We supply drives to builders of packaging and assembly machines. Their cabinets are full, and each axis now takes a motor cable, an encoder cable and a brake cable. They want a servo motor that carries its own drive electronics, so that a single cable from the cabinet serves the axis. It turns feed rollers, belts and indexing tables, often through a belt pulley on the shaft. Some axes hang a load, so the shaft must hold when power goes.

It bolts to existing machine faces. A guard surrounds it, with free height only above the motor.

We would build 3,000 a year. We have CNC lathes, machining centres, grinding, winding and a test bay. Outside firms supply castings, forgings, extrusions, sheet metal, mouldings, rubber goods, gears, springs, circuit boards and coatings.

| Need | Target or limit |
|---|---|
| Torque | 7.5 N m at standstill, 4.6 N m at 3000 rpm (1.45 kW), 27 N m peak |
| Holding brake | 18 N m |
| Supply | 560 V DC and 24 V |
| Load at mid shaft end, 3000 rpm | 1530 N radial, 306 N axial |
| Bearing life at that load | 20,000 h |
| Machine face | pilot 130 j6 x 3.5 and 165 mm bolt circle as in IEC 60072 FF165, with four 11 mm holes |
| Shaft end | 24 k6 x 50, 8 mm key, M8 centre thread |
| Room | 280 mm behind the face, 155 wide, 125 above and 80 below the axis |
| Mass | 15.5 kg at most |
| Surroundings | IP54, air up to 40 °C |
| Stop | either of two stop lines removes torque and closes the brake within 50 ms, whatever the software does |
| Cost to make | €520, with little tooling for simple pieces |

---

## What the shaft and the guard ask for

The pulley load acts 25 mm in front of the face. With bearing centres 28 and 177 mm behind it, the front bearing carries 1530 × 202/149 = 2,070 N and the rear one 1530 × 53/149 = 540 N. The front bearing therefore sets the life, and it also takes the 306 N thrust.

The guard leaves 125 mm above the axis but only 80 below and 77.5 to each side. The motor body needs 70 on those three sides, so the electronics go on top.

## Fitting motor, brake and drive into 280 mm

| Choice | Taken | Rejected, at the limits |
|---|---|---|
| Drive position | flat box above the motor | In line behind a 218 mm motor, 62 mm remain. Capacitor laid flat 22, board 1.6, module 8.6 and two walls 5 leave 25. A rearward socket takes 12 of that, so 13 are left for the plug and the cable's bend. The encoder is also buried. |
| Link capacitor, 31.5 x 22 x 37 | hangs from the board into the motor's encoder room | Upright on the board it brings the top to 135 mm. Laid flat in line with the other parts it adds 31.5 mm, so 285 mm of length; beside them it widens the box from 70 to over 100 mm, well past the motor's 72 mm flat top. |
| Winding | twelve tooth coils, ten poles; ends 10 mm past the stack | Distributed coils with ends of about 25 mm add 30 mm, so 284 mm. |
| Housing | extrusion, 186 mm long | A casting with 2.5° inside draft from one end carries up to 8 mm of extra metal a side, to be bored away. |

The result is 254 mm long. The box overhangs the motor by 36 mm, and the cable socket faces down under that overhang.

## Torque from a 55 mm stack

The stator bore is 66 mm. Standstill torque needs a shear of 7.5/(2π × 0.033² × 0.055) = 20 kPa at the gap, a usual level without a fan. Peak torque needs 72 kPa, for short times only.

Ten 3 mm NdFeB arcs sit on a 58 mm core under a 0.5 mm aramid band, which leaves 0.5 mm of air. With 62 turns a coil and an estimated 0.73 mWb a pole, the line voltage at 3000 rpm crests at about 460 V, inside the 560 V bus. Eighty turns would give 593 V and miss the speed.

The stack is shrunk into the housing with 0.2 mm of interference. Aluminium gains about 0.0015 mm a kelvin on it, so 0.05 mm is left 100 K above room temperature. That still gives about 2 MPa of pressure and holds some 280 N m at a friction of 0.1, against 27, so tolerances may take 0.04 of the 0.05 mm.

## Shaft, bearings and brake

- **Front bearing:** 6307, 35 x 80 x 21. (33/2.07)³ million turns is 22,500 h at 3000 rpm. A 6207 with 27 kN would give about 12,000 h.
- **Rear bearing:** 6204, floating in the rear shield under a 90 N wave spring, so heat growth does not load the pair.
- **Axial location:** the front bearing sits between a flange shoulder and a bore circlip, with a chosen shim. A collar and a circlip hold it on the shaft.
- **Shaft:** C45. Bending at the root of the 24 mm end is 1530 × 25/1357 = 28 MPa.
- **Brake:** bought, spring-applied, 18 N m, 100 x 36. Its disc slides on a toothed hub whose root is 48.4 mm. The rear bearing is 47, so shield and brake come off over it together.

Both bearing carriers enter the housing with 0.02 mm of play on average, 0.05 at most. Both housing seats are bored in one chucking, so the bearings line up to about 1 minute of arc.

## Getting leads and heat through the pedestal

A 10 mm pedestal joins motor and box. Phase and thermistor leads run in one of its rooms. Brake and encoder leads run in another, behind a 2 mm rib.

The 1200 V, 35 A power module hangs under its board and is screwed to a milled seat in the tray floor. Peak current is 18.8 A, a crest of 26.6 A. The lead room lies right under this seat, so heat must first spread sideways through the floor to the pedestal's solid parts. The lead openings beside the seat narrow this path. That is the price of short leads, and it stays open: the module's temperature at rated and peak load must be worked out, and the pedestal given a wider rib under the seat if it is too high.

The control board lies lower and further forward, under the clear lamp cover. The bus cable crosses the live board in a plastic duct.

Stop line A feeds the gate supply and the brake's upper switch. Line B enables the module and the brake's lower switch. Dropping either one is enough, without a processor.

## Materials and processes at 3,000 a year

Weight rules out iron. Housing and flange are about 2.6 kg in aluminium and would gain some 4.3 kg in grey iron, taking about 12 kg to over 16.

The cost aim keeps dies for shapes that need them. Cover, bearing cap and pedestal come from sheet and bar.

| Piece | Material | Process | What it asks of the shape |
|---|---|---|---|
| Housing | 6063-T6 | extruded, bored, milled | one section; four lugs inside carry the rear shield |
| Front flange | A356 | gravity die cast, turned | drafted ribs, thick hub |
| Rear shield, tray, lid | A380 | die cast, milled or turned | 2.5° inside draft, even walls |
| Pedestal | 6063-T6 | milled from flat bar | rooms with 5 mm corners |
| Rear cover; bearing cap | 5052-H32; S235 | laser cut | flat |
| Laminations, 110 | M400-50A | stamped | 330,000 a year pay for a progressive die |
| Shaft, rotor core | C45 | turned, ground | steps that fall away from the collar |
| End insulators, duct | PBT-GF30 V0 | moulded | 0.6° draft |
| Clear cover; shaft cap | PC; LDPE | moulded | drafted |
| Grommet, capacitor boot | silicone | pressed in a mould | must strip off |
| Lid seal; socket gasket | NBR | moulded; die cut | grooves, recess |
| Cover and pedestal gaskets, cover rim | sponge | die cut | flat loops |
| Two boards | FR4 | etched, placed | headers on top |

Bearings, brake, encoder, magnets, module, capacitor, socket, connectors and fasteners are bought.

## Building it and opening it again

1. Shrink the wound stator into the warm housing.
2. Build the rotor into the front flange, slide both in, and tighten eight M4 screws.
3. Slide in shield and brake with the brake held open. Add spring, cap, encoder and rear cover.
4. Fit the grommet, pedestal and tray, then the control board with its encoder and brake plugs. Add the power board and duct, plug in the other leads and close the lid.

The lid gives access to the six lead plugs, and the rear cover, once the supply cable is unplugged, to the encoder. The capacitor hangs to 52 mm from the axis and the shield is 64 in radius, so the power board must come out before the brake can.

## Check against the brief

- **Standstill, rated and peak torque:** to be tested, winding temperature above all.
- **Brake, 18 N m:** met by the bought unit's rating. It does not hold the 27 N m peak.
- **Supply:** to be tested; by the estimated flux, 560 V leaves 100 V at rated speed, and the winding's drop under load must be worked out against that.
- **Single cable:** met; 560 V, 24 V, earth, stop lines and bus all enter by one socket.
- **Shaft loads:** met; 28 MPa at the root of the shaft end, times 3 for its sharp corner, is 84, against about 200 for C45 in rotating bending. Peak torque adds only 10 MPa of shear.
- **Bearing life:** met for fatigue, 22,500 h against 20,000 at the front, the worse of the two. The grease's life at working temperature is still to be worked out.
- **Machine face and shaft end:** met; pilot 130 j6 x 3.5, four 11 mm holes on 165, shaft 24 k6 x 50 with 8 mm key and M8.
- **Room:** met. 254 of 280 behind the face, 140 of 155 wide, 110.4 of 125 above the axis to the clear cover's screw head, 70 of 80 below.
- **Mass:** met, at about 12 kg against 15.5.
- **IP54:** not met yet. The shaft has no lip seal, only the bearing's shield, which splashed water can pass, and this is the weak spot. A 35 x 80 seal must go into the 12 mm of free bore in front of the circlip, and the motor must then be tested.
- **Air at 40 °C:** to be tested. The box is estimated to reach about 85 °C at rated load.
- **Stop within 50 ms:** to be tested; about 30 ms is estimated.
- **Cost:** not costed; all parts must be priced against €520 before release. The extruded housing, the laser-cut plates and the pedestal from bar serve it.

Two more points stay open. The encoder ends only 1 mm from the rear cover; if the summed tolerances use that up, the housing must grow. The module's lead positions must be checked against its drawing before boards are ordered.

design.py (build123d, millimetres) builds the pieces and their assembly, and ends with product, the parts list, where each made piece names the folder of its shop programs. Its other words: bodies: what moves as one, the first standing still; joins: how the copies of a body hold; joints: a tree, each at 0 in the pose drawn; cables: drawn only; order: each copy with the way it comes from, and how far; show: about six seconds of the product at work; stands: false if it is held, hung or bolted down; mounted: what a wall, door or bench holds; carries: the load of its use; yearly: how many are made in a year; spec: the ratings, loads, sizes and flows of such a product; drives: what moves each axis; tools: tool points with their payload. Part 1 of 3:

FILE: design.py
"""Integrated servo motor: 140 mm flange, ten poles, holding brake, and its drive in a box on top."""

import functools
import math

from build123d import *


# Motor pieces are built along their own z, which runs from the mounting face to the rear; their y is up.
# Stations along the motor count from the mounting face, those in the drive box from its front and its seam.

# ---- Threads and general sizes
PITCH = {3: 0.5, 4: 0.7, 5: 0.8, 8: 1.25}
CLEAR = {3: 3.4, 4: 4.5, 5: 5.5}
LEAD_IN, EDGE_BREAK = 0.5, 0.3
DRAFT_OUT, DRAFT_IN, DRAFT_MOULD, CAST_FILLET = 1.2, 2.5, 0.6, 0.8
DOWEL_D, DOWEL_L, DOWEL_SLIP = 3, 10, 3.1
GASKET_T, GASKET_SEAT = 1, 0.8  # solid rubber
SPONGE_T, SPONGE_SEAT = 2, 1.35  # closed-cell EPDM sponge

# ---- Section of flange and housing
BODY_R, BODY_TOP, TOP_FLAT = 70, 68.5, 72
TOP_LOBE = 61.3  # where the top's slope meets the corner relief
RELIEF = 47.2  # corner reliefs for the mounting bolts, from the axis
LOBE, LOBE_TIP = (63, 43.5), 60
BOLT_CIRCLE, BOLT_HOLE = 165, 11  # IEC 60072 FF165
TIE_CIRCLE, TIE_SPREAD = 140.6, 9  # eight M4 screws, a pair beside each corner
BOLT = BOLT_CIRCLE / 2 * math.cos(math.radians(45))
BOLTS = [(sx * BOLT, sy * BOLT) for sx, sy in ((1, 1), (-1, 1), (-1, -1), (1, -1))]


def polar(r, angle):
    return (r * math.cos(math.radians(angle)), r * math.sin(math.radians(angle)))


TIES = [polar(TIE_CIRCLE / 2, corner + side * TIE_SPREAD) for corner in range(45, 360, 90) for side in (-1, 1)]

# ---- Front flange
PLATE_W, PLATE_T, PLATE_CORNER = 137, 11.5, 11
FLANGE_L = 30
PILOT_D, PILOT_H = 130, 3.5  # IEC 60072 FF165, j6
RECESS_D, RECESS_FLOOR, RECESS_DRAFT = 121, 4, 8
HUB_D, HUB_FACE, HUB_END = 94, 1, 42
TIE_BORE, TIE_SEAT = 8.5, 4.8
WEB_T, RIB_T, RIB_COUNT = 5, 3.5, 6
SPIGOT_L, SPIGOT_BORE, SPIGOT_PLAY = 8, 120, 0.02  # the mean of H7/j6, a transition fit that the screws draw in
O_RING_CORD, O_RING_GROOVE, O_RING_AT = 2, (124.8, 2.7), 33.6
FLANGE_DOWEL = (28, 63)
STUD_AT, STUD_HIGH, STUD_L, STUD_FACE, STUD_SPOT = 12, 12, 20, 68, 10
STUD_BOSS = (9, 18)
LABEL_D, LABEL_T, LABEL_AT = 13, 0.15, (12.3, 14.3)

# ---- Bearings: 6307 locates, 6204 floats
FRONT_BEARING, FRONT_BEARING_AT, FRONT_SHOULDER = (35, 80, 21), 17.5, 70
FRONT_RACE, REAR_RACE = (49.5, 69, 13.5), (28.6, 41, 7.9)  # inner ring's land, shield and ball
SHIM = (63, 79.9, 1.65)  # chosen to fill what the circlip leaves
BORE_CLIP = dict(groove=83.5, t=2.5, lug=8.5, b=7, hole=3, gap=10)  # DIN 472
FRONT_CLIP = dict(groove=33, t=1.5, lug=5.6, b=3.9, hole=2.5, wide=5, gap=5)  # DIN 471
REAR_CLIP = dict(groove=19, t=1.2, lug=4, b=2.6, hole=2, wide=4, gap=3.6)  # DIN 471
BORE_CLIP_SLOT, CLIP_PLAY = 2.65, 0.1
REAR_BEARING = (20, 47, 14)
WAVE = dict(od=46.6, bore=39.2, t=0.6, high=2.2, drawn=2.5)  # 3.3 high when free
FRONT_BEARING_END = FRONT_BEARING_AT + FRONT_BEARING[2]

# ---- Stator
SLOTS, POLES = 12, 10
SHEET_T, SHEETS = 0.5, 110
STACK_AT, STACK_L = 58, SHEET_T * SHEETS
STACK_END = STACK_AT + STACK_L
STATOR_D, STATOR_BORE, SHRINK = 128, 66, 0.2  # steel in aluminium loses 0.0015 a kelvin, and this grips up to 155 C
STACK_GROOVE = (4, 1.5)  # along the whole stack, for the key that clocks it in the shrinking fixture
TOOTH_W, TOOTH_TIP, TOOTH_ROOT, SLOT_MOUTH, MOUTH_END = 10, 36, 53, 3.6, 34.3
PEG_D, PEG_L, PEG_R, PEG_COUNT = 2.3, 2.5, 55, 4
PEG_SLOT = (3.3, 2.5)  # radial, so the insulators stay centred however they shrink
LINER_T = 0.3
INSULATOR_T, INSULATOR_D, INSULATOR_BORE, INSULATOR_WALL = 2, 114, 67, 1.7
RIM_H, FLAG_H, FLAG_W = 10, 7, 12
COIL_IN, COIL_OUT, COIL_GAP = 36.4, 52.5, 1.6

# ---- Rotor
CORE_D, CORE_SEAT, CORE_PRESS = 58, 32, 0.04
CORE_HOLE, CORE_HOLE_R = 6, 21.5
MAGNET_T, MAGNET_ARC, BAND_T = 3, 31, 0.5

# ---- Housing and what closes it
BODY_L, COVER_T = 218, 2
HOUSING_L = BODY_L - COVER_T - FLANGE_L
RAW_BORE, END_BORE, END_ROOM = 126, 115, 17
LUG_R, LUG_W, LUG_TIP = 59, 20, 54  # four lugs inside carry stator and rear shield
SHIELD_AT, SHIELD_T, SHIELD_SEAT, ENTRY_BORE = 170, 6, 8, 128.6
LUGS = [polar(LUG_R, a) for a in range(45, 360, 90)]
SHIELD_DOWEL = polar(LUG_R + 1, 51)
JACK_SCREWS = [polar(LUG_R + 1, a) for a in (141, 321)]  # two of the shield's own screws lift it off the lugs
BRAKE_NOTCH, BRAKE_NOTCH_AT = 4, (61, 71)  # in the shield's rim, for the brake's leads; radius and angle
COVER_GASKET = (128.6, 134.6)
GROMMET_LIP, GROMMET_NECK, GROMMET_WALL, GROMMET_BEAD, GROMMET_GRIP, GROMMET_SLIT = 1.5, 7, 2, 0.9, 0.3, 0.5
PHASE_LEAD, BRAKE_LEAD, SENSOR_LEAD, SIGNAL_CABLE = 2.4, 1.4, 1, 3.6

# ---- Brake, rear shield and encoder
BRAKE_D, BRAKE_L, BRAKE_BORE, BRAKE_CIRCLE, BRAKE_SEAT = 100, 36, 25, 88, 6
BRAKE_FLANGE, BRAKE_DISC, BRAKE_PLATE, BRAKE_GAP = 4, 6, 5, 0.1
BRAKE_PILOT, BRAKE_PILOT_L, BRAKE_PILOT_PLAY = 54, 2, 0.04  # the brake's bore, which the shield centres
BRAKE_HUB, HUB_NOSE = (36, 22), (28, 3)
SPLINE = dict(teeth=24, root=48.4, tip=52, wide=3, long=9, play=0.06)  # wider than the rear bearing, so the brake passes over it
BRAKE_AT = SHIELD_AT - BRAKE_L
BRAKE_SCREWS = [polar(BRAKE_CIRCLE / 2, a) for a in (30, 150, 270)]
BRAKE_BOSS, SHIELD_HUB, CAP_BOSS, CAP_CORE = (10.5, 11), 56, 9, 5.5
SHIELD_L = REAR_BEARING[2] + WAVE["high"]
CAP_D, CAP_BORE, CAP_T, CAP_CIRCLE = 74, 32, 4, 62
CAP_SCREWS = [polar(CAP_CIRCLE / 2, a) for a in (90, 210, 330)]
ENCODER_D, ENCODER_L, ENCODER_AT, ENCODER_BOSS = 38, 23, 192, (22, 0.7)
SUPPORT_T, SUPPORT_W, SUPPORT_SPAN, SUPPORT_FOOT = 0.3, 9, 62, 9
ENCODER_SEAT = 16  # from the encoder's front to the head of its central screw
SUPPORT_SCREWS = [(side * SUPPORT_SPAN / 2, 0) for side in (-1, 1)]
TAPER_D, TAPER_L, TAPER = 9.25, 8, 10  # encoder taper 1:10

# ---- Shaft
END_D, END_L = 24, 50  # IEC 60072, k6
KEY, KEY_DEPTH, KEY_FROM_TIP = (8, 7, 40), 4, 5  # DIN 6885 A
BRAKE_KEY = (8, 7, 18)
CENTRE_THREAD = 19  # DIN 332 M8
COLLAR_D, COLLAR_L, NECK_D, WAIST_D = 44, 4.5, 38, 30
SHAFT_TURN = 10
SHAFT_END, SEAT_FIT = 188, 0.01
HUB_AT = SHIELD_AT - BRAKE_HUB[1]
KEY_AT, BRAKE_KEY_AT = KEY_FROM_TIP - END_L + KEY[2] / 2, (HUB_AT + SHIELD_AT) / 2
GUARD_L, GUARD_D, GUARD_WALL, GUARD_COLLAR, GUARD_AT = 56, 27, 1.2, (39, 1.3), 0.3
RIDGE_W, RIDGE_TOP, RIDGE_L = 10.8, 16.8, 48.5
GUARD_GRIP, GUARD_STRETCH = 2.5, 0.25  # band that grips the shaft's tip

# ---- Pedestal
PEDESTAL_W, PEDESTAL_T, PEDESTAL_AT, PEDESTAL_SLOPE = 65, 10, 62, 28
COVER_RELIEF = (2.4, 0.7)  # clears the rear cover's edge

# ---- Drive box
BOX_AT, BOX_W, BOX_L, BOX_CORNER, BOX_WALL = 66, 70, 188, 2.5, 4.2
TRAY_H, TRAY_BAND, TRAY_STEP, TRAY_FLOOR = 11, 4.5, 0.2, 2.5
SKIRT_H, SKIRT_AT, SKIRT_PLAY, OVERHANG_H, LIP = 3.7, 1.5, 0.2, 8.5, (2.5, 1.2)
OVERHANG_AT = BODY_L - BOX_AT
SEAM = BODY_TOP + PEDESTAL_T + TRAY_H
SEAL_GROOVE, SEAL, SEAL_CUT = (2, 1.6), (1.3, 2), 9.5
LID_H, LID_ROOM, LID_DRAFT, LID_EDGE = 16, 12.8, 2.5, 0.8
SHOULDER_H, SHOULDER_END, CROWN_W, NOSE_W = 15.3, 155, 47, 41
NOSE, SHOULDER_NOSE = (44, 11.9), (49, 9.2)  # length of the curve, and its height at the front
NOTCH, NOTCH_H = (25.5, 179), 4
FRONT_SCREWS = [(side * 20, 10) for side in (-1, 1)]
MID_SCREWS = [(side * 27.4, 121.5) for side in (-1, 1)]
REAR_SCREWS = [(side * 31, 184.3) for side in (-1, 1)]
LID_BORE, LID_SEAT, LID_BOSS, MID_RELIEF, MID_BULGE = 8, 8, 8, 8, 7.55
GROOVE_W, GROOVE_PITCH, GROOVE_DEEP, GROOVE_RUN, GROOVE_BREAK = 6, 7.8, 0.6, (87, 169.5), (121, 137)
PANE, PANE_H, PANE_AT, PANE_TOP, PANE_SKIRT, PANE_CORNER = (38, 23), 4, 66, 1.8, 1.2, 2
PANE_SCREW, PANE_WELL, PANE_SEAT = (-3, 0.5), 6.4, 2
PANE_EAR, PANE_EAR_AT, PANE_NIB = (5, 5, 2.6), (18.5, -8.5), (2.4, 2, 2.4)
PANE_WASHER = (3.2, 6, 0.5)  # seals the screw
LAMPS, PIPE_D, PIPE_HOLE, PIPE_L = [(-12, -0.3), (-12, -4.4), (9.3, -2.5), (14, -2.5)], 2.5, 3, 17
RIM_W, RIM_T = 2, 3

# ---- Between motor and drive box. A room is (left, right, front, rear).
MOUNTS, MOUNT_PAD, PAD_D = [(side * 25, y) for y in (19, 137) for side in (-1, 1)], 2, 9
PEDESTAL_DOWELS = [(24, 38), (-24, 129)]
GASKET_RUN, GASKET_GROOVE, GASKET_W = (-29.6, 29.6, 12, 147.2), 3, 2.5  # its middle line, round the rooms and the screws
PHASE_ROOM, SIGNAL_ROOM, CAPACITOR_ROOM, ROOM_R = (-12, 27, 57, 114), (-27, -14, 44, 123), (-18.5, 18.5, 117, 144.5), 5  # a rib parts live leads from 24 V leads
FLOOR_WAYS = [(20, 27.2, 90, 114), (-27.2, -20, 84, 106), (-27.2, -16, 45, 66)]  # for phases, earth lead and signals
LEAD_SLOT, LEAD_SLOT_AT = (26, 12), (3, 66)
SIGNAL_NOTCH, OPENING_R = (-23.5, -14, 111, 126), 4  # beside the capacitor's opening, through which the plugs pass first
MOTOR_EARTH, BOND_POST = (-23.5, 76), (-24, 113.5)

# ---- Electronics
BOARD_W, BOARD_T, BOARD_HOLE, POST_D = 58, 1.6, 3.2, 7
MODULE, MODULE_H, MODULE_AT, MODULE_ROWS, MODULE_SPAN = (36, 23, 3.1), 8.6, 104, 27, 32
MODULE_SIGNAL_PINS = [17.1, 15.6, 10.7, 9.2, 4.3, 2.8, *(-2.1 - 1.5 * k for k in range(11))]
MODULE_POWER_PINS = [-16, -13, -10, -3.5, 3, 9.5, 16]
MODULE_LEADS = [(MODULE_SIGNAL_PINS, -1, 1.2, 0.5, 0.95), (MODULE_POWER_PINS, 1, 2.2, 1.2, 1.5)]  # places, row, width of shoulder and tip, hole
MODULE_SCREWS, MODULE_WASHER, DRIVER_HOLE = [(side * MODULE_SPAN / 2, MODULE_AT) for side in (-1, 1)], (3.2, 6, 0.5), 7
SINK, LEAD_L = (37, 17), 2.6  # narrower than the module, which keeps its leads 3 from the metal
PAD_Z = TRAY_FLOOR + MOUNT_PAD - TRAY_H
LINK, LINK_AT, LINK_WAYS, LINK_STACK = (7, 4.6, 3.4), (3, 71.6), 8, 5
POWER_Z = PAD_Z + MODULE_H
CONTROL_Z = POWER_Z - LINK_STACK - BOARD_T
POWER_TOP, CONTROL_TOP = POWER_Z + BOARD_T, CONTROL_Z + BOARD_T
CONTROL_RUN, POWER_RUN = (6, 76), (68, 157)
CONTROL_NOTCHES = [(-30, -14.5, 0, 15.5), (14.5, 30, 0, 15.5), (-30, -20.5, 0, 24), (20.5, 30, 0, 24), (-30, -17.5, 45, 80), (18.5, 30, 66.5, 80)]
POWER_NOTCHES = [(-30, -22.5, 116, 127), (21, 30, 95, 127)]
CONTROL_POSTS = [(-24, 29), (24, 29), (-11, 72), (14, 72)]
POWER_POSTS = [(side * 24, y) for side in (-1, 1) for y in (72, 149)]
CAPACITOR, CAPACITOR_AT, CAPACITOR_PITCH, CAPACITOR_LEAD, CAPACITOR_HOLE, CAPACITOR_FEET = (31.5, 22, 37), (0, 131.5), 27.5, 1.2, 1.5, 1.5
BOOT_T, BOOT_H, BOOT_GRIP = 1.5, 21, 0.2
DUCT_X, DUCT_RUN, DUCT_W, DUCT_H, DUCT_WALL, DUCT_FEET = -17.2, (68.5, 160), 6.8, 7, 1.2, 1.6
SIGNAL = dict(pitch=1.25, deep=4.1, high=4.25, ends=3.25, reach=3.2)  # JST GH, for wires up to 1.0 across
COIL = dict(pitch=2, deep=6, high=5.5, ends=4, reach=3)  # JST PH, for wires up to 1.5 across
POWER = dict(pitch=7.62, deep=10, high=8.6, ends=0.4, reach=8)
PLUG_GRIP, POWER_PIN, POWER_PIN_HOLE, POWER_PIN_AT = 0.06, 1, 1.6, 3
BUS_AT, ENCODER_PLUG_AT, BRAKE_PLUG_AT = (-2.5, 36), (-21.5, 37.5), (-13.5, 55)
PHASE_AT, SUPPLY_AT, SENSOR_PLUG_AT = (0, 135.5), (0, 151), (6.5, 99.5)
SOCKET_AT, SOCKET_FLANGE, SOCKET_SHELL, SOCKET_HOLE = 171, (52, 25, 2), (34, 20, 12), (28, 14)
SOCKET_SCREWS = [(side * 21.5, SOCKET_AT) for side in (-1, 1)]
SOCKET_GASKET, SOCKET_GASKET_HOLE = (35.4, 21.4, 4), (29, 15, 1)
EARTH_POST, EARTH_Z, TAG_T, TAG_L, TOOTHED_T = (-24, 161.5), -1.5, 0.8, 11, 0.9

UP, DOWN = (Align.CENTER, Align.CENTER, Align.MIN), (Align.CENTER, Align.CENTER, Align.MAX)
FROM_FRONT = (Align.CENTER, Align.MIN)


def slope(angle):
    return math.tan(math.radians(angle))


def hole_depths(d, engaged):
    """How deep a blind hole is tapped and drilled for a screw that goes so far in."""
    tapped = math.ceil((engaged + 1.5 * PITCH[d]) * 10 + 0.5) / 10
    return tapped, math.ceil((tapped + 1.5 * PITCH[d]) * 10 + 0.5) / 10


def tap_drill(d):
    return round(d - PITCH[d] + 0.01, 1)


def tapped_hole(d, engaged):
    """A blind tapped hole down from each current location."""
    tapped, drilled = hole_depths(d, engaged)
    Cylinder(d / 2, tapped, align=DOWN, mode=Mode.SUBTRACT)
    Cylinder(tap_drill(d) / 2, drilled, align=DOWN, mode=Mode.SUBTRACT)


def facing_down(points, z):
    return [Location((x, y, z), (180, 0, 0)) for x, y in points]


def facing_up(points, z):
    return [Location((x, y, z)) for x, y in points]


def turned(points):
    """Half section (r, z) for a revolve about z."""
    with BuildSketch(Plane.XZ) as half:
        with BuildLine():
            Polyline(*points, close=True)
        make_face()
    return half.sketch


def rim_of(part, z):
    """The outline of the part's flat face at that height."""
    return part.faces().filter_by(Plane.XY).sort_by(lambda face: abs(face.center().Z - z))[0].outer_wire()


def broken_mouth(d):
    """Breaks the edge of a hole that goes down from each current location."""
    Cone(d / 2 - EDGE_BREAK, d / 2 + EDGE_BREAK, 2 * EDGE_BREAK, align=DOWN, mode=Mode.SUBTRACT)


def room_outline(room, r, more=0.0):
    left, right, front, rear = room
    with BuildSketch() as outline:
        with Locations(((left + right) / 2, (front + rear) / 2)):
            RectangleRounded(right - left + 2 * more, rear - front + 2 * more, r + more)
    return outline.sketch


def room_round(at, size, more=0.0):
    return at[0] - size[0] / 2 - more, at[0] + size[0] / 2 + more, at[1] - size[1] / 2 - more, at[1] + size[1] / 2 + more


def in_row(ways, pitch):
    return [(k - (ways - 1) / 2) * pitch for k in range(ways)]


def boss(d, high):
    """A cast post on z = 0, with draft and a fillet at its foot."""
    foot = d / 2 + high * slope(DRAFT_IN)
    with BuildPart() as post:
        with BuildSketch(Plane.XZ) as half:
            Polygon((0, -0.1), (foot + 1, -0.1), (foot + 1, 0), (foot, 0), (d / 2, high), (0, high), align=None)
            fillet(half.vertices().sort_by_distance((foot, 0, 0))[0], CAST_FILLET)
        revolve(axis=Axis.Z)
    return post.part


def body_outline(belly=BODY_R):
    """Section of the motor: three bulged sides, a flat top, and four corner reliefs."""
    def tangent(radius):
        return polar(radius, math.degrees(math.atan2(LOBE[1], LOBE[0]) - math.acos(radius / math.hypot(*LOBE))))

    (tx, ty), (bx, by), r = tangent(BODY_R), tangent(belly), BOLT - RELIEF
    with BuildSketch() as outline:
        with BuildLine():
            Line((TOP_FLAT / 2, BODY_TOP), (-TOP_FLAT / 2, BODY_TOP))
            ThreePointArc((-by, -bx), (0, -belly), (by, -bx))
            for s in (1, -1):
                Polyline((s * TOP_FLAT / 2, BODY_TOP), (s * RELIEF, TOP_LOBE), (s * RELIEF, BOLT))
                Polyline((s * RELIEF, -BOLT), (s * RELIEF, -LOBE_TIP), (s * LOBE[1], -LOBE[0]), (s * by, -bx))
                ThreePointArc((s * tx, ty), (s * BODY_R, 0), (s * tx, -ty))
                for v in (1, -1):
                    RadiusArc((s * RELIEF, v * BOLT), (s * BOLT, v * RELIEF), -s * v * r)
                    Polyline((s * BOLT, v * RELIEF), (s * LOBE_TIP, v * RELIEF), (s * LOBE[0], v * LOBE[1]), (s * tx, v * ty))
        make_face()
    return outline.sketch


# ================================================================ Motor housing

TIE_ENGAGED = TIE_SEAT + 35 - FLANGE_L
STUD_ENGAGED = STUD_FACE - (BODY_TOP + STUD_HIGH - STUD_L)
COVER_ENGAGED, SHIELD_ENGAGED, CAP_ENGAGED = 10 - COVER_T, 14 - SHIELD_T, 10 - CAP_T
MOUNT_ENGAGED, EARTH_ENGAGED = 20 - MOUNT_PAD - TRAY_FLOOR - PEDESTAL_T, 6 - TAG_T - TOOTHED_T
DOWEL_DEEP = DOWEL_L / 2
POCKET_FLOOR, SPIGOT_END = RECESS_FLOOR + WEB_T, FLANGE_L + SPIGOT_L
BORE_CLIP_AT = FRONT_BEARING_AT - SHIM[2] - BORE_CLIP["t"]  # the circlip bears on the front wall of its groove
BORE_CLIP_END = BORE_CLIP_AT + BORE_CLIP_SLOT
HOUSING_OPENINGS = [room_round(LEAD_SLOT_AT, LEAD_SLOT), room_round(CAPACITOR_AT, CAPACITOR, BOOT_T - BOOT_GRIP), SIGNAL_NOTCH]


@functools.cache
def flange_casting(stock=0.0):
    """The flange before bores, grooves and holes; stock lies on the faces that are turned."""
    hub_root = HUB_D / 2 + 0.5
    with BuildPart() as casting:
        with BuildSketch():
            with Locations((0, (BODY_TOP - BODY_R) / 2)):
                RectangleRounded(PLATE_W, BODY_TOP + BODY_R, PLATE_CORNER)
        extrude(amount=PLATE_T, taper=DRAFT_OUT)
        extrude(body_outline(belly=BODY_R - 0.2), amount=FLANGE_L + stock, taper=DRAFT_OUT)
        if stock:
            extrude(casting.faces().sort_by(Axis.Z)[0], amount=stock)
        lean = slope(DRAFT_IN) * bool(stock)
        pilot, spigot = PILOT_D / 2 + stock, (STATOR_D - SPIGOT_PLAY) / 2 + stock
        revolve(turned([(0, -PILOT_H - stock), (pilot, -PILOT_H - stock), (pilot + PILOT_H * lean, -stock), (0, -stock)]), Axis.Z)
        revolve(turned([(0, FLANGE_L), (spigot + SPIGOT_L * lean, FLANGE_L), (spigot, SPIGOT_END + stock), (0, SPIGOT_END + stock)]), Axis.Z)
        # recess in the face, round the bearing hub
        front = -PILOT_H - stock
        with BuildSketch(Plane.XZ) as recess:
            with BuildLine():
                Polyline((0, front), (RECESS_D / 2 + stock * slope(RECESS_DRAFT), front), (RECESS_D / 2 - (PILOT_H + RECESS_FLOOR) * slope(RECESS_DRAFT), RECESS_FLOOR),
                         (HUB_D / 2 + (RECESS_FLOOR - HUB_FACE) * slope(RECESS_DRAFT), RECESS_FLOOR), (HUB_D / 2 - stock * slope(RECESS_DRAFT), HUB_FACE - stock), (0, HUB_FACE - stock), close=True)
            make_face()
            fillet(recess.vertices().group_by(Axis.Y)[-1], 1.5)
        revolve(axis=Axis.Z, mode=Mode.SUBTRACT)
        # cored room between hub and wall, with ribs and a boss for the earth stud
        hub_end = hub_root - (HUB_END - POCKET_FLOOR) * slope(DRAFT_IN)
        revolve(turned([(0, POCKET_FLOOR), (hub_root, POCKET_FLOOR), (hub_end, HUB_END), (0, HUB_END)]), Axis.Z)
        with BuildSketch(Plane.XZ) as room:
            with BuildLine():
                Polyline((hub_root, POCKET_FLOOR), (SPIGOT_BORE / 2 - (SPIGOT_END - POCKET_FLOOR) * slope(DRAFT_IN), POCKET_FLOOR),
                         (SPIGOT_BORE / 2 + (HUB_END - SPIGOT_END) * slope(DRAFT_IN), HUB_END), (hub_end, HUB_END), close=True)
            make_face()
            fillet(room.vertices().group_by(Axis.Y)[0], 2)
        revolve(axis=Axis.Z, mode=Mode.SUBTRACT)
        span = (FRONT_BEARING[1] / 2 + 2, SPIGOT_BORE / 2 + 3)
        with BuildSketch(Plane.XY.offset(POCKET_FLOOR - 1)):
            with PolarLocations(sum(span) / 2, RIB_COUNT):
                Rectangle(span[1] - span[0], RIB_T + 1)
        extrude(amount=FLANGE_L - POCKET_FLOOR - 3, taper=DRAFT_IN)
        with BuildSketch(Plane.XY.offset(POCKET_FLOOR - 1)):
            with Locations((0, sum(span) / 2)):
                Rectangle(STUD_BOSS[0], span[1] - span[0])
        extrude(amount=STUD_BOSS[1] - POCKET_FLOOR, taper=DRAFT_IN)
    return casting.part


def flange_bore():
    """(r, z) of the front bearing's seat, from the hub's face to its end."""
    r, groove = FRONT_BEARING[1] / 2, BORE_CLIP["groove"] / 2
    return [(r + LEAD_IN, HUB_FACE), (r, HUB_FACE + LEAD_IN), (r, BORE_CLIP_AT), (groove, BORE_CLIP_AT), (groove, BORE_CLIP_END), (r, BORE_CLIP_END),
            (r, FRONT_BEARING_END), (FRONT_SHOULDER / 2, FRONT_BEARING_END), (FRONT_SHOULDER / 2, HUB_END)]


def make_front_flange():
    spigot = (STATOR_D - SPIGOT_PLAY) / 2
    with BuildPart() as flange:
        add(flange_casting())
        revolve(turned([(0, HUB_FACE), *flange_bore(), (0, HUB_END)]), Axis.Z, mode=Mode.SUBTRACT)
        # lead-ins on pilot and spigot, and the O-ring's groove
        revolve(turned([(PILOT_D / 2 - LEAD_IN, -PILOT_H), (PILOT_D / 2, -PILOT_H), (PILOT_D / 2, LEAD_IN - PILOT_H)]), Axis.Z, mode=Mode.SUBTRACT)
        revolve(turned([(spigot - LEAD_IN, SPIGOT_END), (spigot, SPIGOT_END), (spigot, SPIGOT_END - LEAD_IN)]), Axis.Z, mode=Mode.SUBTRACT)
        with BuildSketch(Plane.XZ):
            with Locations((O_RING_GROOVE[0] / 2, O_RING_AT)):
                Rectangle(O_RING_CORD, O_RING_GROOVE[1], align=(Align.MIN, Align.CENTER))
        revolve(axis=Axis.Z, mode=Mode.SUBTRACT)
        with Locations(*BOLTS):
            Cylinder(BOLT_HOLE / 2, PLATE_T, align=UP, mode=Mode.SUBTRACT)
        with Locations(*TIES):
            Cylinder(TIE_BORE / 2, TIE_SEAT, align=UP, mode=Mode.SUBTRACT)
            Cylinder(CLEAR[4] / 2, FLANGE_L, align=UP, mode=Mode.SUBTRACT)
        with Locations((*FLANGE_DOWEL, FLANGE_L)):
            Cylinder(DOWEL_SLIP / 2, DOWEL_DEEP + 1, align=DOWN, mode=Mode.SUBTRACT)
        with Locations(Plane(origin=(0, STUD_FACE, STUD_AT), z_dir=(0, 1, 0))):
            Cylinder(STUD_SPOT / 2, 2, align=UP, mode=Mode.SUBTRACT)
            tapped_hole(4, STUD_ENGAGED)
        # the cut edges that a hand meets are broken
        for z in (0, HUB_FACE, FLANGE_L):
            chamfer(rim_of(flange, z).edges(), EDGE_BREAK)
        for places, d in (([*facing_down(BOLTS, 0), *facing_up(BOLTS, PLATE_T)], BOLT_HOLE), (facing_down(TIES, 0), TIE_BORE), (facing_down([(0, 0)], -PILOT_H), RECESS_D)):
            with Locations(*places):
                broken_mouth(d)
    return flange.part


def housing_section(stock=0.0):
    """The extrusion, with four lugs inside; stock lies on its top."""
    with BuildSketch() as room:
        Circle(RAW_BORE / 2)
        with PolarLocations(LUG_TIP, 4, start_angle=45):
            Rectangle(BODY_R - LUG_TIP, LUG_W, align=(Align.MIN, Align.CENTER), mode=Mode.SUBTRACT)
        fillet(room.vertices(), 2)
    with BuildSketch() as section:
        add(body_outline())
        if stock:
            with Locations((0, BODY_TOP)):
                Trapezoid(TOP_FLAT, stock, 45, align=FROM_FRONT)
        add(room.sketch, mode=Mode.SUBTRACT)
    return section.sketch


def housing_bores():
    """(r, z) of the bores from the front and from the rear."""
    r, stack, shield, end = STATOR_D / 2, STACK_END - FLANGE_L, SHIELD_AT - FLANGE_L, HOUSING_L
    front = [(r + LEAD_IN, 0), (r, 2 * LEAD_IN), (r, stack), (END_BORE / 2, stack), (END_BORE / 2, stack + END_ROOM)]
    rear = [(COVER_GASKET[1] / 2 + 0.2, end), (COVER_GASKET[1] / 2 + 0.2, end - SPONGE_SEAT), (ENTRY_BORE / 2, end - SPONGE_SEAT),
            (ENTRY_BORE / 2, shield + SHIELD_SEAT + 1), (r, shield + SHIELD_SEAT), (r, shield)]
    return front, rear


HOUSING_TOP = Plane(origin=(0, BODY_TOP, BOX_AT - FLANGE_L), x_dir=(-1, 0, 0), z_dir=(0, 1, 0)).location


def on_housing_top(points):
    """Places of the drive box on the housing's top, looking up."""
    return [HOUSING_TOP * Pos(*at) for at in points]


def make_housing():
    with BuildPart() as housing:
        extrude(housing_section(), amount=HOUSING_L, dir=(0, 0, 1))
        for z in (0, HOUSING_L):
            chamfer(rim_of(housing, z).edges(), EDGE_BREAK)
        for bore in housing_bores():
            revolve(turned([(0, bore[0][1]), *bore, (0, bore[-1][1])]), Axis.Z, mode=Mode.SUBTRACT)
        with Locations(*facing_down(TIES, 0)):
            tapped_hole(4, TIE_ENGAGED)
        with Locations(*facing_up(TIES, HOUSING_L)):
            tapped_hole(4, COVER_ENGAGED)
        with Locations(*facing_up(LUGS, SHIELD_AT - FLANGE_L)):
            tapped_hole(4, SHIELD_ENGAGED)
        with Locations(*on_housing_top(MOUNTS)):
            tapped_hole(4, MOUNT_ENGAGED)
        with Locations(*on_housing_top([MOTOR_EARTH])):
            tapped_hole(3, EARTH_ENGAGED)
        with Locations(*facing_down([FLANGE_DOWEL], 0), *facing_up([SHIELD_DOWEL], SHIELD_AT - FLANGE_L), *on_housing_top(PEDESTAL_DOWELS)):
            Cylinder(DOWEL_D / 2, DOWEL_DEEP + 1, align=DOWN, mode=Mode.SUBTRACT)
        for room in HOUSING_OPENINGS:
            extrude(HOUSING_TOP * room_outline(room, OPENING_R), amount=-10, mode=Mode.SUBTRACT)
    return housing.part


@functools.cache
def shield_casting(stock=0.0):
    """The rear shield before its bore and holes."""
    r = (STATOR_D - SPIGOT_PLAY) / 2 + stock
    with BuildPart() as casting:
        revolve(turned([(0, -stock), (r + SHIELD_T * slope(DRAFT_IN) * bool(stock), -stock), (r, SHIELD_T), (0, SHIELD_T)]), Axis.Z)
        pilot = (BRAKE_PILOT - BRAKE_PILOT_PLAY) / 2 + stock
        revolve(turned([(0, -BRAKE_PILOT_L - stock), (pilot, -BRAKE_PILOT_L - stock), (pilot + BRAKE_PILOT_L * slope(DRAFT_IN) * bool(stock), -stock), (0, -stock)]), Axis.Z)
        with BuildSketch(Plane.XY.offset(SHIELD_T)) as hub:
            Circle(SHIELD_HUB / 2)
            with Locations(*CAP_SCREWS):
                Circle(CAP_BOSS / 2 + 0.4)
            fillet([v for v in hub.vertices() if abs(v.Y) > 1 and math.hypot(v.X, v.Y) < SHIELD_HUB / 2 + 0.01], 2)
        extrude(amount=SHIELD_L - SHIELD_T + stock, taper=DRAFT_IN)
        fillet(casting.faces().filter_by(Plane.XY).sort_by(Axis.Z)[2].inner_wires()[0].edges(), CAST_FILLET)
        with BuildSketch(Plane.XY.offset(SHIELD_T)):
            with PolarLocations((SHIELD_HUB + BRAKE_CIRCLE) / 4 - 1, 3, start_angle=30):
                Rectangle((BRAKE_CIRCLE - SHIELD_HUB) / 2, RIB_T + 0.5)
        extrude(amount=BRAKE_BOSS[1] - SHIELD_T - 1, taper=DRAFT_IN)
        with Locations(*facing_up(BRAKE_SCREWS, SHIELD_T)):
            add(boss(BRAKE_BOSS[0], BRAKE_BOSS[1] - SHIELD_T))
        with Locations(*facing_up(CAP_SCREWS, -stock)):
            Cone(CAP_CORE / 2 + stock * slope(2 * DRAFT_IN), CAP_CORE / 2 - (SHIELD_T - 1) * slope(2 * DRAFT_IN), SHIELD_T - 1 + stock, align=UP, mode=Mode.SUBTRACT)
        with BuildSketch(Plane.XY.offset(-1)):
            SlotCenterPoint(polar(STATOR_D / 2, BRAKE_NOTCH_AT[1]), polar(*BRAKE_NOTCH_AT), BRAKE_NOTCH)
        extrude(amount=SHIELD_T + 1, taper=-DRAFT_IN, mode=Mode.SUBTRACT)
    return casting.part


def make_rear_shield():
    r, rim, pilot, nose = REAR_BEARING[1] / 2, (STATOR_D - SPIGOT_PLAY) / 2, (BRAKE_PILOT - BRAKE_PILOT_PLAY) / 2, -BRAKE_PILOT_L
    with BuildPart() as shield:
        add(shield_casting())
        revolve(turned([(0, nose), (r + 2 * LEAD_IN, nose), (r, nose + 2 * LEAD_IN), (r, SHIELD_L), (0, SHIELD_L)]), Axis.Z, mode=Mode.SUBTRACT)
        revolve(turned([(rim - 2 * LEAD_IN, 0), (rim, 0), (rim, 2 * LEAD_IN)]), Axis.Z, mode=Mode.SUBTRACT)
        revolve(turned([(pilot - LEAD_IN, nose), (pilot, nose), (pilot, nose + LEAD_IN)]), Axis.Z, mode=Mode.SUBTRACT)
        for points, d in ((LUGS, CLEAR[4]), ([SHIELD_DOWEL], DOWEL_SLIP), (BRAKE_SCREWS, 5), (JACK_SCREWS, 4)):
            with Locations(*points):
                Cylinder(d / 2, SHIELD_L, align=UP, mode=Mode.SUBTRACT)
        with Locations(*facing_up(CAP_SCREWS, SHIELD_L)):
            tapped_hole(4, CAP_ENGAGED)
    return shield.part


def make_bearing_cap():
    """Presses the wave spring and anchors the encoder."""
    with BuildPart() as cap:
        with BuildSketch():
            Circle(CAP_D / 2)
            Circle(CAP_BORE / 2, mode=Mode.SUBTRACT)
            with Locations(*CAP_SCREWS):
                Circle(CLEAR[4] / 2, mode=Mode.SUBTRACT)
            with Locations(*SUPPORT_SCREWS):
                Circle(3 / 2, mode=Mode.SUBTRACT)
        extrude(amount=CAP_T)
    return cap.part


def make_rear_cover():
    """A flat plate under eight screws."""
    with BuildPart() as cover:
        with BuildSketch():
            add(body_outline())
            with Locations(*TIES):
                Circle(CLEAR[4] / 2, mode=Mode.SUBTRACT)
        extrude(amount=COVER_T, dir=(0, 0, 1))
    return cover.part


def ring(bore, d, t):
    with BuildPart() as part:
        with BuildSketch():
            Circle(d / 2)
            Circle(bore / 2, mode=Mode.SUBTRACT)
        extrude(amount=t)
    return part.part


def make_cover_gasket():
    return ring(*COVER_GASKET, SPONGE_T)


GROMMET_HOLES = [*[(x, PHASE_LEAD) for x in in_row(3, POWER["pitch"])], *[(x, SENSOR_LEAD) for x in in_row(2, POWER["pitch"])]]


def make_lead_grommet():
    """A cup that buttons into the housing's top and keeps the brake's dust from the drive. It is slit from one end, so leads with plugs lie in sideways.."""
    def outline(more, z=0):
        return Pos(0, 0, z) * room_outline(room_round((0, 0), LEAD_SLOT), OPENING_R, more)

    with BuildPart() as cup:
        extrude(outline(GROMMET_LIP), amount=GROMMET_LIP)
        extrude(outline(GROMMET_GRIP), amount=-GROMMET_NECK)
        extrude(outline(GROMMET_BEAD, -GROMMET_NECK), amount=-GROMMET_LIP, taper=35)
        extrude(outline(-GROMMET_WALL, -GROMMET_LIP), amount=-GROMMET_NECK, mode=Mode.SUBTRACT)
        with BuildSketch():
            for x, d in GROMMET_HOLES:
                with Locations((x, 0)):
                    Circle(d / 2)
            with Locations((-POWER["pitch"], 0)):
                Rectangle(LEAD_SLOT[0], GROMMET_SLIT, align=(Align.MIN, Align.CENTER))
        extrude(amount=GROMMET_NECK + GROMMET_LIP, both=True, mode=Mode.SUBTRACT)
    return cup.part


# ================================================================ Stator and rotor

TOOTH_ANGLES = [360 / SLOTS * k for k in range(SLOTS)]
HALF_SLOT = 180 / SLOTS


def slot_corners(inset=0.0):
    """Corners (x, y, radius) of a slot that lies along x, from its mouth round and back."""
    def beside_tooth(along):
        (ux, uy), across = polar(along, HALF_SLOT), polar(TOOTH_W / 2 + inset, HALF_SLOT - 90)
        return ux + across[0], uy + across[1]

    side = [(STATOR_BORE / 2 - 2, SLOT_MOUTH / 2, 0.5), (MOUTH_END + inset, SLOT_MOUTH / 2, 0.5), (*beside_tooth(TOOTH_TIP + inset), 0.6 - inset), (*beside_tooth(TOOTH_ROOT - inset), 0.6 - inset)]
    return [*[(x, -y, r) for x, y, r in side], ((TOOTH_ROOT - inset) / math.cos(math.radians(HALF_SLOT)), 0, 3 - inset), *side[::-1]]


@functools.cache
def slot_outline(inset=0.0):
    corners = slot_corners(inset)
    with BuildSketch() as slot:
        Polygon(*[(x, y) for x, y, _ in corners], align=None)
        for x, y, r in corners:
            fillet(slot.vertices().sort_by_distance((x, y, 0))[0], r)
    return slot.sketch


def make_stator_lamination():
    with BuildPart() as sheet:
        with BuildSketch():
            Circle((STATOR_D + SHRINK) / 2)
            Circle(STATOR_BORE / 2, mode=Mode.SUBTRACT)
            with PolarLocations(0, SLOTS, start_angle=HALF_SLOT):
                add(slot_outline(), mode=Mode.SUBTRACT)
            with PolarLocations(PEG_R, PEG_COUNT):
                SlotOverall(*PEG_SLOT, mode=Mode.SUBTRACT)
            with Locations((0, STATOR_D / 2)):
                RectangleRounded(STACK_GROOVE[0], 2 * STACK_GROOVE[1], 0.5, mode=Mode.SUBTRACT)
        extrude(amount=SHEET_T)
    return sheet.part


def make_slot_liner():
    """Runs on through both end insulators, so that no edge of the stack lies bare."""
    with BuildPart() as liner:
        with BuildSketch():
            add(slot_outline())
            add(slot_outline(LINER_T), mode=Mode.SUBTRACT)
            Circle(MOUTH_END + 1, mode=Mode.SUBTRACT)
        extrude(amount=STACK_L + 2 * INSULATOR_T)
    return liner.part


def make_end_insulator():
    """Covers one end of the stack; a rim outside and a flag on each tooth keep the turns in place."""
    outer, inner, lean = INSULATOR_D / 2, INSULATOR_BORE / 2, slope(DRAFT_MOULD)
    with BuildPart() as insulator:
        revolve(turned([(inner, 0), (outer, 0), (outer - RIM_H * lean, RIM_H), (outer - INSULATOR_WALL + RIM_H * lean, RIM_H), (outer - INSULATOR_WALL, INSULATOR_T), (inner, INSULATOR_T)]), Axis.Z)
        with BuildSketch():
            with PolarLocations(0, SLOTS, start_angle=HALF_SLOT):
                add(slot_outline())
        extrude(amount=INSULATOR_T, mode=Mode.SUBTRACT)
        with BuildSketch(Plane.XY.offset(INSULATOR_T)):
            with PolarLocations(inner + 0.1 + INSULATOR_WALL / 2, SLOTS):
                Rectangle(INSULATOR_WALL, FLAG_W - 2)
        extrude(amount=FLAG_H - INSULATOR_T, taper=DRAFT_MOULD)
        with PolarLocations(PEG_R, PEG_COUNT):
            Cylinder(PEG_D / 2, PEG_L, align=DOWN)
        chamfer(insulator.edges().group_by(Axis.Z)[0], LEAD_IN)
    return insulator.part


def coil_build(along):
    """Thickness of a coil's side at that distance from the axis."""
    return along * slope(HALF_SLOT) - COIL_GAP / 2 - TOOTH_W / 2 - LINER_T


def make_coil():
    """62 turns round the tooth that lies along x. Going round, the twelve are wound + + - - + + - - + + - -."""
    wide, long = TOOTH_W + 2 * LINER_T, STACK_L + 2 * INSULATOR_T
    with BuildPart() as coil:
        for along in (COIL_IN, COIL_OUT):
            with BuildSketch(Plane.YZ.offset(along)):
                RectangleRounded(wide + 2 * coil_build(along), long + 2 * coil_build(along), coil_build(along))
        loft(ruled=True)
        Box(STATOR_D, wide, long, mode=Mode.SUBTRACT)
    return coil.part


def block(length, width, height):
    with BuildPart() as part:
        Box(length, width, height, align=UP)
    return part.part


def make_rotor_core():
    r, bore = CORE_D / 2, CORE_SEAT / 2
    with BuildPart() as core:
        revolve(turned([(bore + 2 * LEAD_IN, 0), (r, 0), (r, STACK_L), (bore, STACK_L), (bore, 2 * LEAD_IN)]), Axis.Z)
        with PolarLocations(CORE_HOLE_R, POLES):
            Cylinder(CORE_HOLE / 2, STACK_L, align=UP, mode=Mode.SUBTRACT)
    return core.part


def make_magnet():
    """Magnetised on the rotor, north and south outward in turn."""
    with BuildPart() as magnet:
        revolve(turned([(CORE_D / 2, 0), (CORE_D / 2 + MAGNET_T, 0), (CORE_D / 2 + MAGNET_T, STACK_L), (CORE_D / 2, STACK_L)]), Axis.Z, MAGNET_ARC)
    return magnet.part


def make_rotor_band():
    return ring(CORE_D + 2 * MAGNET_T, CORE_D + 2 * (MAGNET_T + BAND_T), STACK_L)


SHAFT_STEPS = [  # diameter, and the station where it ends
    (END_D + SEAT_FIT, 0), (FRONT_BEARING[0] + SEAT_FIT, FRONT_BEARING_END), (COLLAR_D, FRONT_BEARING_END + COLLAR_L), (NECK_D, STACK_AT),
    (CORE_SEAT + CORE_PRESS, STACK_END), (WAIST_D, HUB_AT), (BRAKE_BORE - 2 * SEAT_FIT, SHIELD_AT), (REAR_BEARING[0] + SEAT_FIT, SHAFT_END)]
SHAFT_GROOVES = [(FRONT_CLIP["groove"], FRONT_BEARING_AT - FRONT_CLIP["t"] - CLIP_PLAY, FRONT_BEARING_AT),
                 (REAR_CLIP["groove"], SHIELD_AT + REAR_BEARING[2], SHIELD_AT + REAR_BEARING[2] + REAR_CLIP["t"] + CLIP_PLAY)]
KEYWAYS = [(KEY, KEY_AT, END_D / 2 - KEY_DEPTH), (BRAKE_KEY, BRAKE_KEY_AT, BRAKE_BORE / 2 - KEY_DEPTH)]
TAPER_END, CENTRE_CONE = TAPER_D - TAPER_L / TAPER, 11
ENCODER_ENGAGED = SHAFT_END - (ENCODER_AT + ENCODER_SEAT - 35)


def shaft_profile():
    """(r, z) from the tip to the rear end, with a lead-in on each step."""
    points, start = [], -END_L
    for k, (d, end) in enumerate(SHAFT_STEPS):
        rises, falls = k == 0 or SHAFT_STEPS[k - 1][0] < d, k == len(SHAFT_STEPS) - 1 or SHAFT_STEPS[k + 1][0] < d
        lead = 0.3 if d == COLLAR_D else LEAD_IN
        points += [(d / 2 - lead, start), (d / 2, start + lead)] if rises else [(d / 2, start)]
        points += [(d / 2, end - lead), (d / 2 - lead, end)] if falls else [(d / 2, end)]
        start = end
    return points


def make_shaft():
    with BuildPart() as shaft:
        revolve(turned([(0, -END_L), *shaft_profile(), (0, SHAFT_END)]), Axis.Z)
        for d, start, end in SHAFT_GROOVES:
            revolve(turned([(d / 2, start), (COLLAR_D, start), (COLLAR_D, end), (d / 2, end)]), Axis.Z, mode=Mode.SUBTRACT)
        for (width, _, length), at, floor in KEYWAYS:
            with BuildSketch(Plane(origin=(0, floor, at), x_dir=(0, 0, 1), z_dir=(0, 1, 0))):
                SlotOverall(length, width)
            extrude(amount=KEY_DEPTH + 1, mode=Mode.SUBTRACT)
        # centre thread in the tip; taper and thread for the encoder
        with Locations(*facing_down([(0, 0)], -END_L)):
            tapped_hole(8, CENTRE_THREAD - 2)
        revolve(turned([(0, -END_L), (CENTRE_CONE / 2, -END_L), (0, CENTRE_CONE / 2 / slope(30) - END_L)]), Axis.Z, mode=Mode.SUBTRACT)
        revolve(turned([(0, SHAFT_END), (TAPER_D / 2, SHAFT_END), (TAPER_END / 2, SHAFT_END - TAPER_L), (0, SHAFT_END - TAPER_L)]), Axis.Z, mode=Mode.SUBTRACT)
        with Locations((0, 0, SHAFT_END)):
            tapped_hole(4, ENCODER_ENGAGED)
    return shaft.part


def guard_room():
    """The hollow of the shaft cap."""
    mouth, tip, tight = GUARD_D / 2 - GUARD_WALL + 0.3, END_L - GUARD_AT - LEAD_IN, (END_D - GUARD_STRETCH) / 2
    with BuildPart() as room:
        revolve(turned([(0, 0), (mouth, 0), (END_D / 2 + 0.06, tip - GUARD_GRIP - 1), (tight, tip - GUARD_GRIP), (tight, tip), (END_D / 2 - 0.3, GUARD_L - GUARD_WALL - 1),
                        (END_D / 2 - 1.3, GUARD_L - GUARD_WALL), (0, GUARD_L - GUARD_WALL)]), Axis.Z)
        with BuildSketch():
            Rectangle(RIDGE_W - 2 * GUARD_WALL + 0.8, RIDGE_TOP - GUARD_WALL + 0.2, align=FROM_FRONT)
        extrude(amount=RIDGE_L - GUARD_WALL, taper=DRAFT_MOULD)
    return room.part


def make_shaft_cap():
    """Transit guard, open at z = 0, with a ridge over the key."""
    with BuildPart() as cap:
        Cone(GUARD_D / 2 + 0.2, GUARD_D / 2 + 0.2 - GUARD_L * slope(DRAFT_MOULD), GUARD_L, align=UP)
        fillet(cap.edges().sort_by(Axis.Z)[-1], 2)
        with BuildSketch():
            with Locations((0, RIDGE_TOP / 2 + 0.2)):
                RectangleRounded(RIDGE_W + 0.8, RIDGE_TOP, 1.2)
        extrude(amount=RIDGE_L, taper=DRAFT_MOULD)
        Cylinder(GUARD_COLLAR[0] / 2, GUARD_COLLAR[1], align=UP)
        add(guard_room(), mode=Mode.SUBTRACT)
    return cap.part


# ================================================================ Pedestal and drive box

PEDESTAL_ROOMS = (PHASE_ROOM, SIGNAL_ROOM, CAPACITOR_ROOM)
PEDESTAL_FOOT, PEDESTAL_END = PEDESTAL_AT - BOX_AT, BODY_L - BOX_AT


def gasket_loop(wide):
    return room_outline(GASKET_RUN, ROOM_R, wide / 2) - room_outline(GASKET_RUN, ROOM_R, -wide / 2)

def make_pedestal():
    """Built from its underside, under the front of the drive box."""
    with BuildPart() as pedestal:
        with BuildSketch(Plane.YZ):
            Polygon((PEDESTAL_FOOT, 0), (PEDESTAL_END, 0), (PEDESTAL_END, PEDESTAL_T), (PEDESTAL_FOOT + PEDESTAL_T * slope(PEDESTAL_SLOPE), PEDESTAL_T), align=None)
        extrude(amount=PEDESTAL_W / 2, both=True)
        with Locations((0, PEDESTAL_END)):
            Box(PEDESTAL_W, *COVER_RELIEF, align=(Align.CENTER, Align.MAX, Align.MIN), mode=Mode.SUBTRACT)
        for room in PEDESTAL_ROOMS:
            extrude(room_outline(room, ROOM_R), amount=PEDESTAL_T, mode=Mode.SUBTRACT)
        for z in (0, PEDESTAL_T - SPONGE_SEAT):
            extrude(Pos(0, 0, z) * gasket_loop(GASKET_GROOVE), amount=SPONGE_SEAT, mode=Mode.SUBTRACT)
        for points, d in ((MOUNTS, CLEAR[4]), (PEDESTAL_DOWELS, DOWEL_SLIP)):
            with Locations(*points):
                Cylinder(d / 2, PEDESTAL_T, align=UP, mode=Mode.SUBTRACT)
    return pedestal.part


def make_pedestal_gasket():
    with BuildPart() as gasket:
        extrude(gasket_loop(GASKET_W), amount=SPONGE_T)
    return gasket.part


def box_outline(inset=0.0, start=0.0, end=BOX_L):
    with BuildSketch() as outline:
        with Locations((0, start + inset)):
            RectangleRounded(BOX_W - 2 * inset, end - start - 2 * inset, BOX_CORNER, align=FROM_FRONT)
    return outline.sketch


def seal_outline(out=0.0):
    """The lid seal's middle line, moved out by so much; it passes inside the two rear screws."""
    x, front, rear, cut = (BOX_W - BOX_WALL) / 2, BOX_WALL / 2, BOX_L - BOX_WALL / 2, SEAL_CUT
    with BuildSketch() as outline:
        Polygon((-x, front), (x, front), (x, rear - cut), (x - cut, rear), (cut - x, rear), (-x, rear - cut), align=None)
        fillet(outline.vertices(), 3.5)
        if out:
            offset(amount=out)
    return outline.sketch


def screw_bosses(d):
    """Bosses for the front and middle lid screws, tied to the nearest wall."""
    with BuildSketch() as bosses:
        for x, y in FRONT_SCREWS:
            with Locations((x, y - 3)):
                SlotOverall(d + 6, d, rotation=90)
        for x, y in MID_SCREWS:
            with Locations((x + math.copysign(2, x), y)):
                SlotOverall(d + 4, d)
        add(box_outline(1.5), mode=Mode.INTERSECT)
    return bosses.sketch


TRAY_POSTS = [(CONTROL_POSTS, CONTROL_Z, POST_D), (POWER_POSTS, POWER_Z, POST_D), (MOUNTS, PAD_Z, PAD_D), ([BOND_POST], PAD_Z, POST_D)]  # places, milled top, diameter
OVERHANG_POSTS = [EARTH_POST, *SOCKET_SCREWS]
FLOOR_THREADS = [(CONTROL_POSTS, CONTROL_Z), ([BOND_POST, *MODULE_SCREWS], PAD_Z)]  # tapped right through, inside the pedestal's gasket
LID_ENGAGED, SOCKET_ENGAGED, POST_ENGAGED = 14 - LID_SEAT - 0.5, 6 - SOCKET_FLANGE[2], 10 - DUCT_WALL - DUCT_FEET - BOARD_T


@functools.cache
def tray_casting(stock=0.0):
    """The tray before its seal groove and holes; stock lies on the rim, the posts and the seat of the power module."""
    floor, rear_floor = TRAY_FLOOR - TRAY_H, TRAY_FLOOR - OVERHANG_H
    step = TRAY_STEP + TRAY_BAND * slope(DRAFT_OUT)
    with BuildPart() as tray:
        extrude(box_outline(), amount=-TRAY_BAND, taper=DRAFT_OUT)
        if stock:
            extrude(box_outline(), amount=stock)
        extrude(Pos(0, 0, -TRAY_BAND) * box_outline(step), amount=TRAY_BAND - TRAY_H - SKIRT_H, taper=DRAFT_OUT)
        extrude(box_outline(end=2 * BOX_CORNER + 1), amount=-TRAY_H, taper=DRAFT_OUT)
        with BuildSketch(Plane.YZ):
            Polygon((-1, -TRAY_H), (SKIRT_AT, -TRAY_H), (SKIRT_AT + 0.5, -20), (-1, -20), align=None)
        extrude(amount=BOX_W, both=True, mode=Mode.SUBTRACT)
        # underside: overhang with its lip, and the seat between the skirts
        with BuildSketch(Plane.YZ):
            Polygon((OVERHANG_AT - 0.5, -20), (BOX_L, -20), (BOX_L, -OVERHANG_H), (OVERHANG_AT + LIP[0], -OVERHANG_H), (OVERHANG_AT + LIP[0] - 0.1, -OVERHANG_H - LIP[1]), (OVERHANG_AT, -OVERHANG_H - LIP[1]), align=None)
        extrude(amount=BOX_W, both=True, mode=Mode.SUBTRACT)
        seat = PEDESTAL_W / 2 + SKIRT_PLAY
        with BuildSketch(Plane.XZ):
            Polygon((-seat - 0.3, -20), (seat + 0.3, -20), (seat, -TRAY_H - stock), (-seat, -TRAY_H - stock), align=None)
        extrude(amount=-OVERHANG_AT - 1, mode=Mode.SUBTRACT)
        # the room
        with BuildPart(mode=Mode.PRIVATE) as room:
            extrude(seal_outline(-BOX_WALL / 2), amount=floor, taper=DRAFT_IN)
            if stock:
                extrude(seal_outline(-BOX_WALL / 2), amount=stock)
            with BuildSketch(Plane.YZ):
                Polygon((OVERHANG_AT - TRAY_FLOOR - 2, floor), (BOX_L, floor), (BOX_L, rear_floor), (OVERHANG_AT - TRAY_FLOOR, rear_floor), align=None)
            extrude(amount=BOX_W, both=True, mode=Mode.SUBTRACT)
            fillet([e for e in room.edges() if e.bounding_box().max.Z < rear_floor + 0.1], CAST_FILLET)
        add(room.part, mode=Mode.SUBTRACT)
        extrude(Pos(0, 0, floor) * screw_bosses(LID_BOSS + 0.6), amount=stock - floor, taper=DRAFT_IN)
        for points, top, d in TRAY_POSTS:
            with Locations(*facing_up(points, floor)):
                add(boss(d, top + stock - floor))
        with Locations(*facing_up(OVERHANG_POSTS, rear_floor)):
            add(boss(POST_D, EARTH_Z + stock - rear_floor))
        extrude(Pos(0, 0, floor) * room_outline(room_round((0, MODULE_AT), SINK), 2), amount=PAD_Z + stock - floor, taper=DRAFT_IN)
        for way in (*FLOOR_WAYS, room_round(CAPACITOR_AT, CAPACITOR, BOOT_T + 0.5)):
            extrude(Pos(0, 0, -TRAY_H - stock) * room_outline(way, 3), amount=TRAY_FLOOR + stock + CAST_FILLET, taper=-DRAFT_IN, mode=Mode.SUBTRACT)
        with BuildSketch(Plane.XY.offset(-OVERHANG_H)):
            with Locations((0, SOCKET_AT)):
                RectangleRounded(*SOCKET_HOLE, 2)
        extrude(amount=TRAY_FLOOR, taper=-DRAFT_IN, mode=Mode.SUBTRACT)
    return tray.part


def make_drive_tray():
    with BuildPart() as tray:
        add(tray_casting())
        extrude(seal_outline(SEAL_GROOVE[0] / 2) - seal_outline(-SEAL_GROOVE[0] / 2), amount=-SEAL_GROOVE[1], mode=Mode.SUBTRACT)
        with Locations(*FRONT_SCREWS, *MID_SCREWS):
            tapped_hole(3, LID_ENGAGED)
        with Locations(*REAR_SCREWS):
            Cylinder(3 / 2, TRAY_H, align=DOWN, mode=Mode.SUBTRACT)
        for points, top in FLOOR_THREADS:
            with Locations(*facing_up(points, top)):
                Cylinder(3 / 2, TRAY_H + top, align=DOWN, mode=Mode.SUBTRACT)
        with Locations(*facing_up(POWER_POSTS, POWER_Z)):
            tapped_hole(3, POST_ENGAGED)
        with Locations((*EARTH_POST, EARTH_Z)):
            tapped_hole(3, EARTH_ENGAGED)
        with Locations(*facing_down(SOCKET_SCREWS, -OVERHANG_H)):
            tapped_hole(3, SOCKET_ENGAGED)
        with Locations(*facing_up(MOUNTS, PAD_Z)):
            Cylinder(CLEAR[4] / 2, TRAY_FLOOR + MOUNT_PAD, align=DOWN, mode=Mode.SUBTRACT)
    return tray.part


def make_lid_seal():
    with BuildPart() as seal:
        extrude(seal_outline(SEAL[0] / 2) - seal_outline(-SEAL[0] / 2), amount=SEAL[1])
    return seal.part


def side_view(high, nose, end=BOX_L + 1):
    """The lid from the side: level at that height, and curving down over the nose."""
    with BuildSketch(Plane.YZ) as view:
        with BuildLine():
            TangentArc((nose[0], high), (-1, nose[1] - 0.3), tangent=(-1, 0))
            Polyline((-1, nose[1] - 0.3), (-1, -1), (end, -1), (end, high), (nose[0], high))
        make_face()
    return view.sketch


def notched_outline(inset, notch):
    """The lid from above, less its two rear corners."""
    x, front, rear = BOX_W / 2 - inset, inset, BOX_L - inset
    with BuildSketch() as outline:
        Polygon((-x, front), (x, front), (x, notch[1]), notch, (notch[0], rear), (-notch[0], rear), (-notch[0], notch[1]), (-x, notch[1]), align=None)
        fillet(outline.vertices(), BOX_CORNER)
    return outline.sketch


def lid_body(high, nose, outline):
    with BuildPart() as body:
        extrude(outline, amount=LID_H + 1, taper=LID_DRAFT)
        extrude(side_view(high, nose), amount=BOX_W, both=True, mode=Mode.INTERSECT)
    return body.part


PANE_HOLES = [(x, PANE_AT + y) for x, y in LAMPS]
PANE_SCREW_AT = (PANE_SCREW[0], PANE_AT + PANE_SCREW[1])
PANE_ENGAGED, PANE_BOSS = 8 - PANE_SEAT - PANE_WASHER[2], 9.5
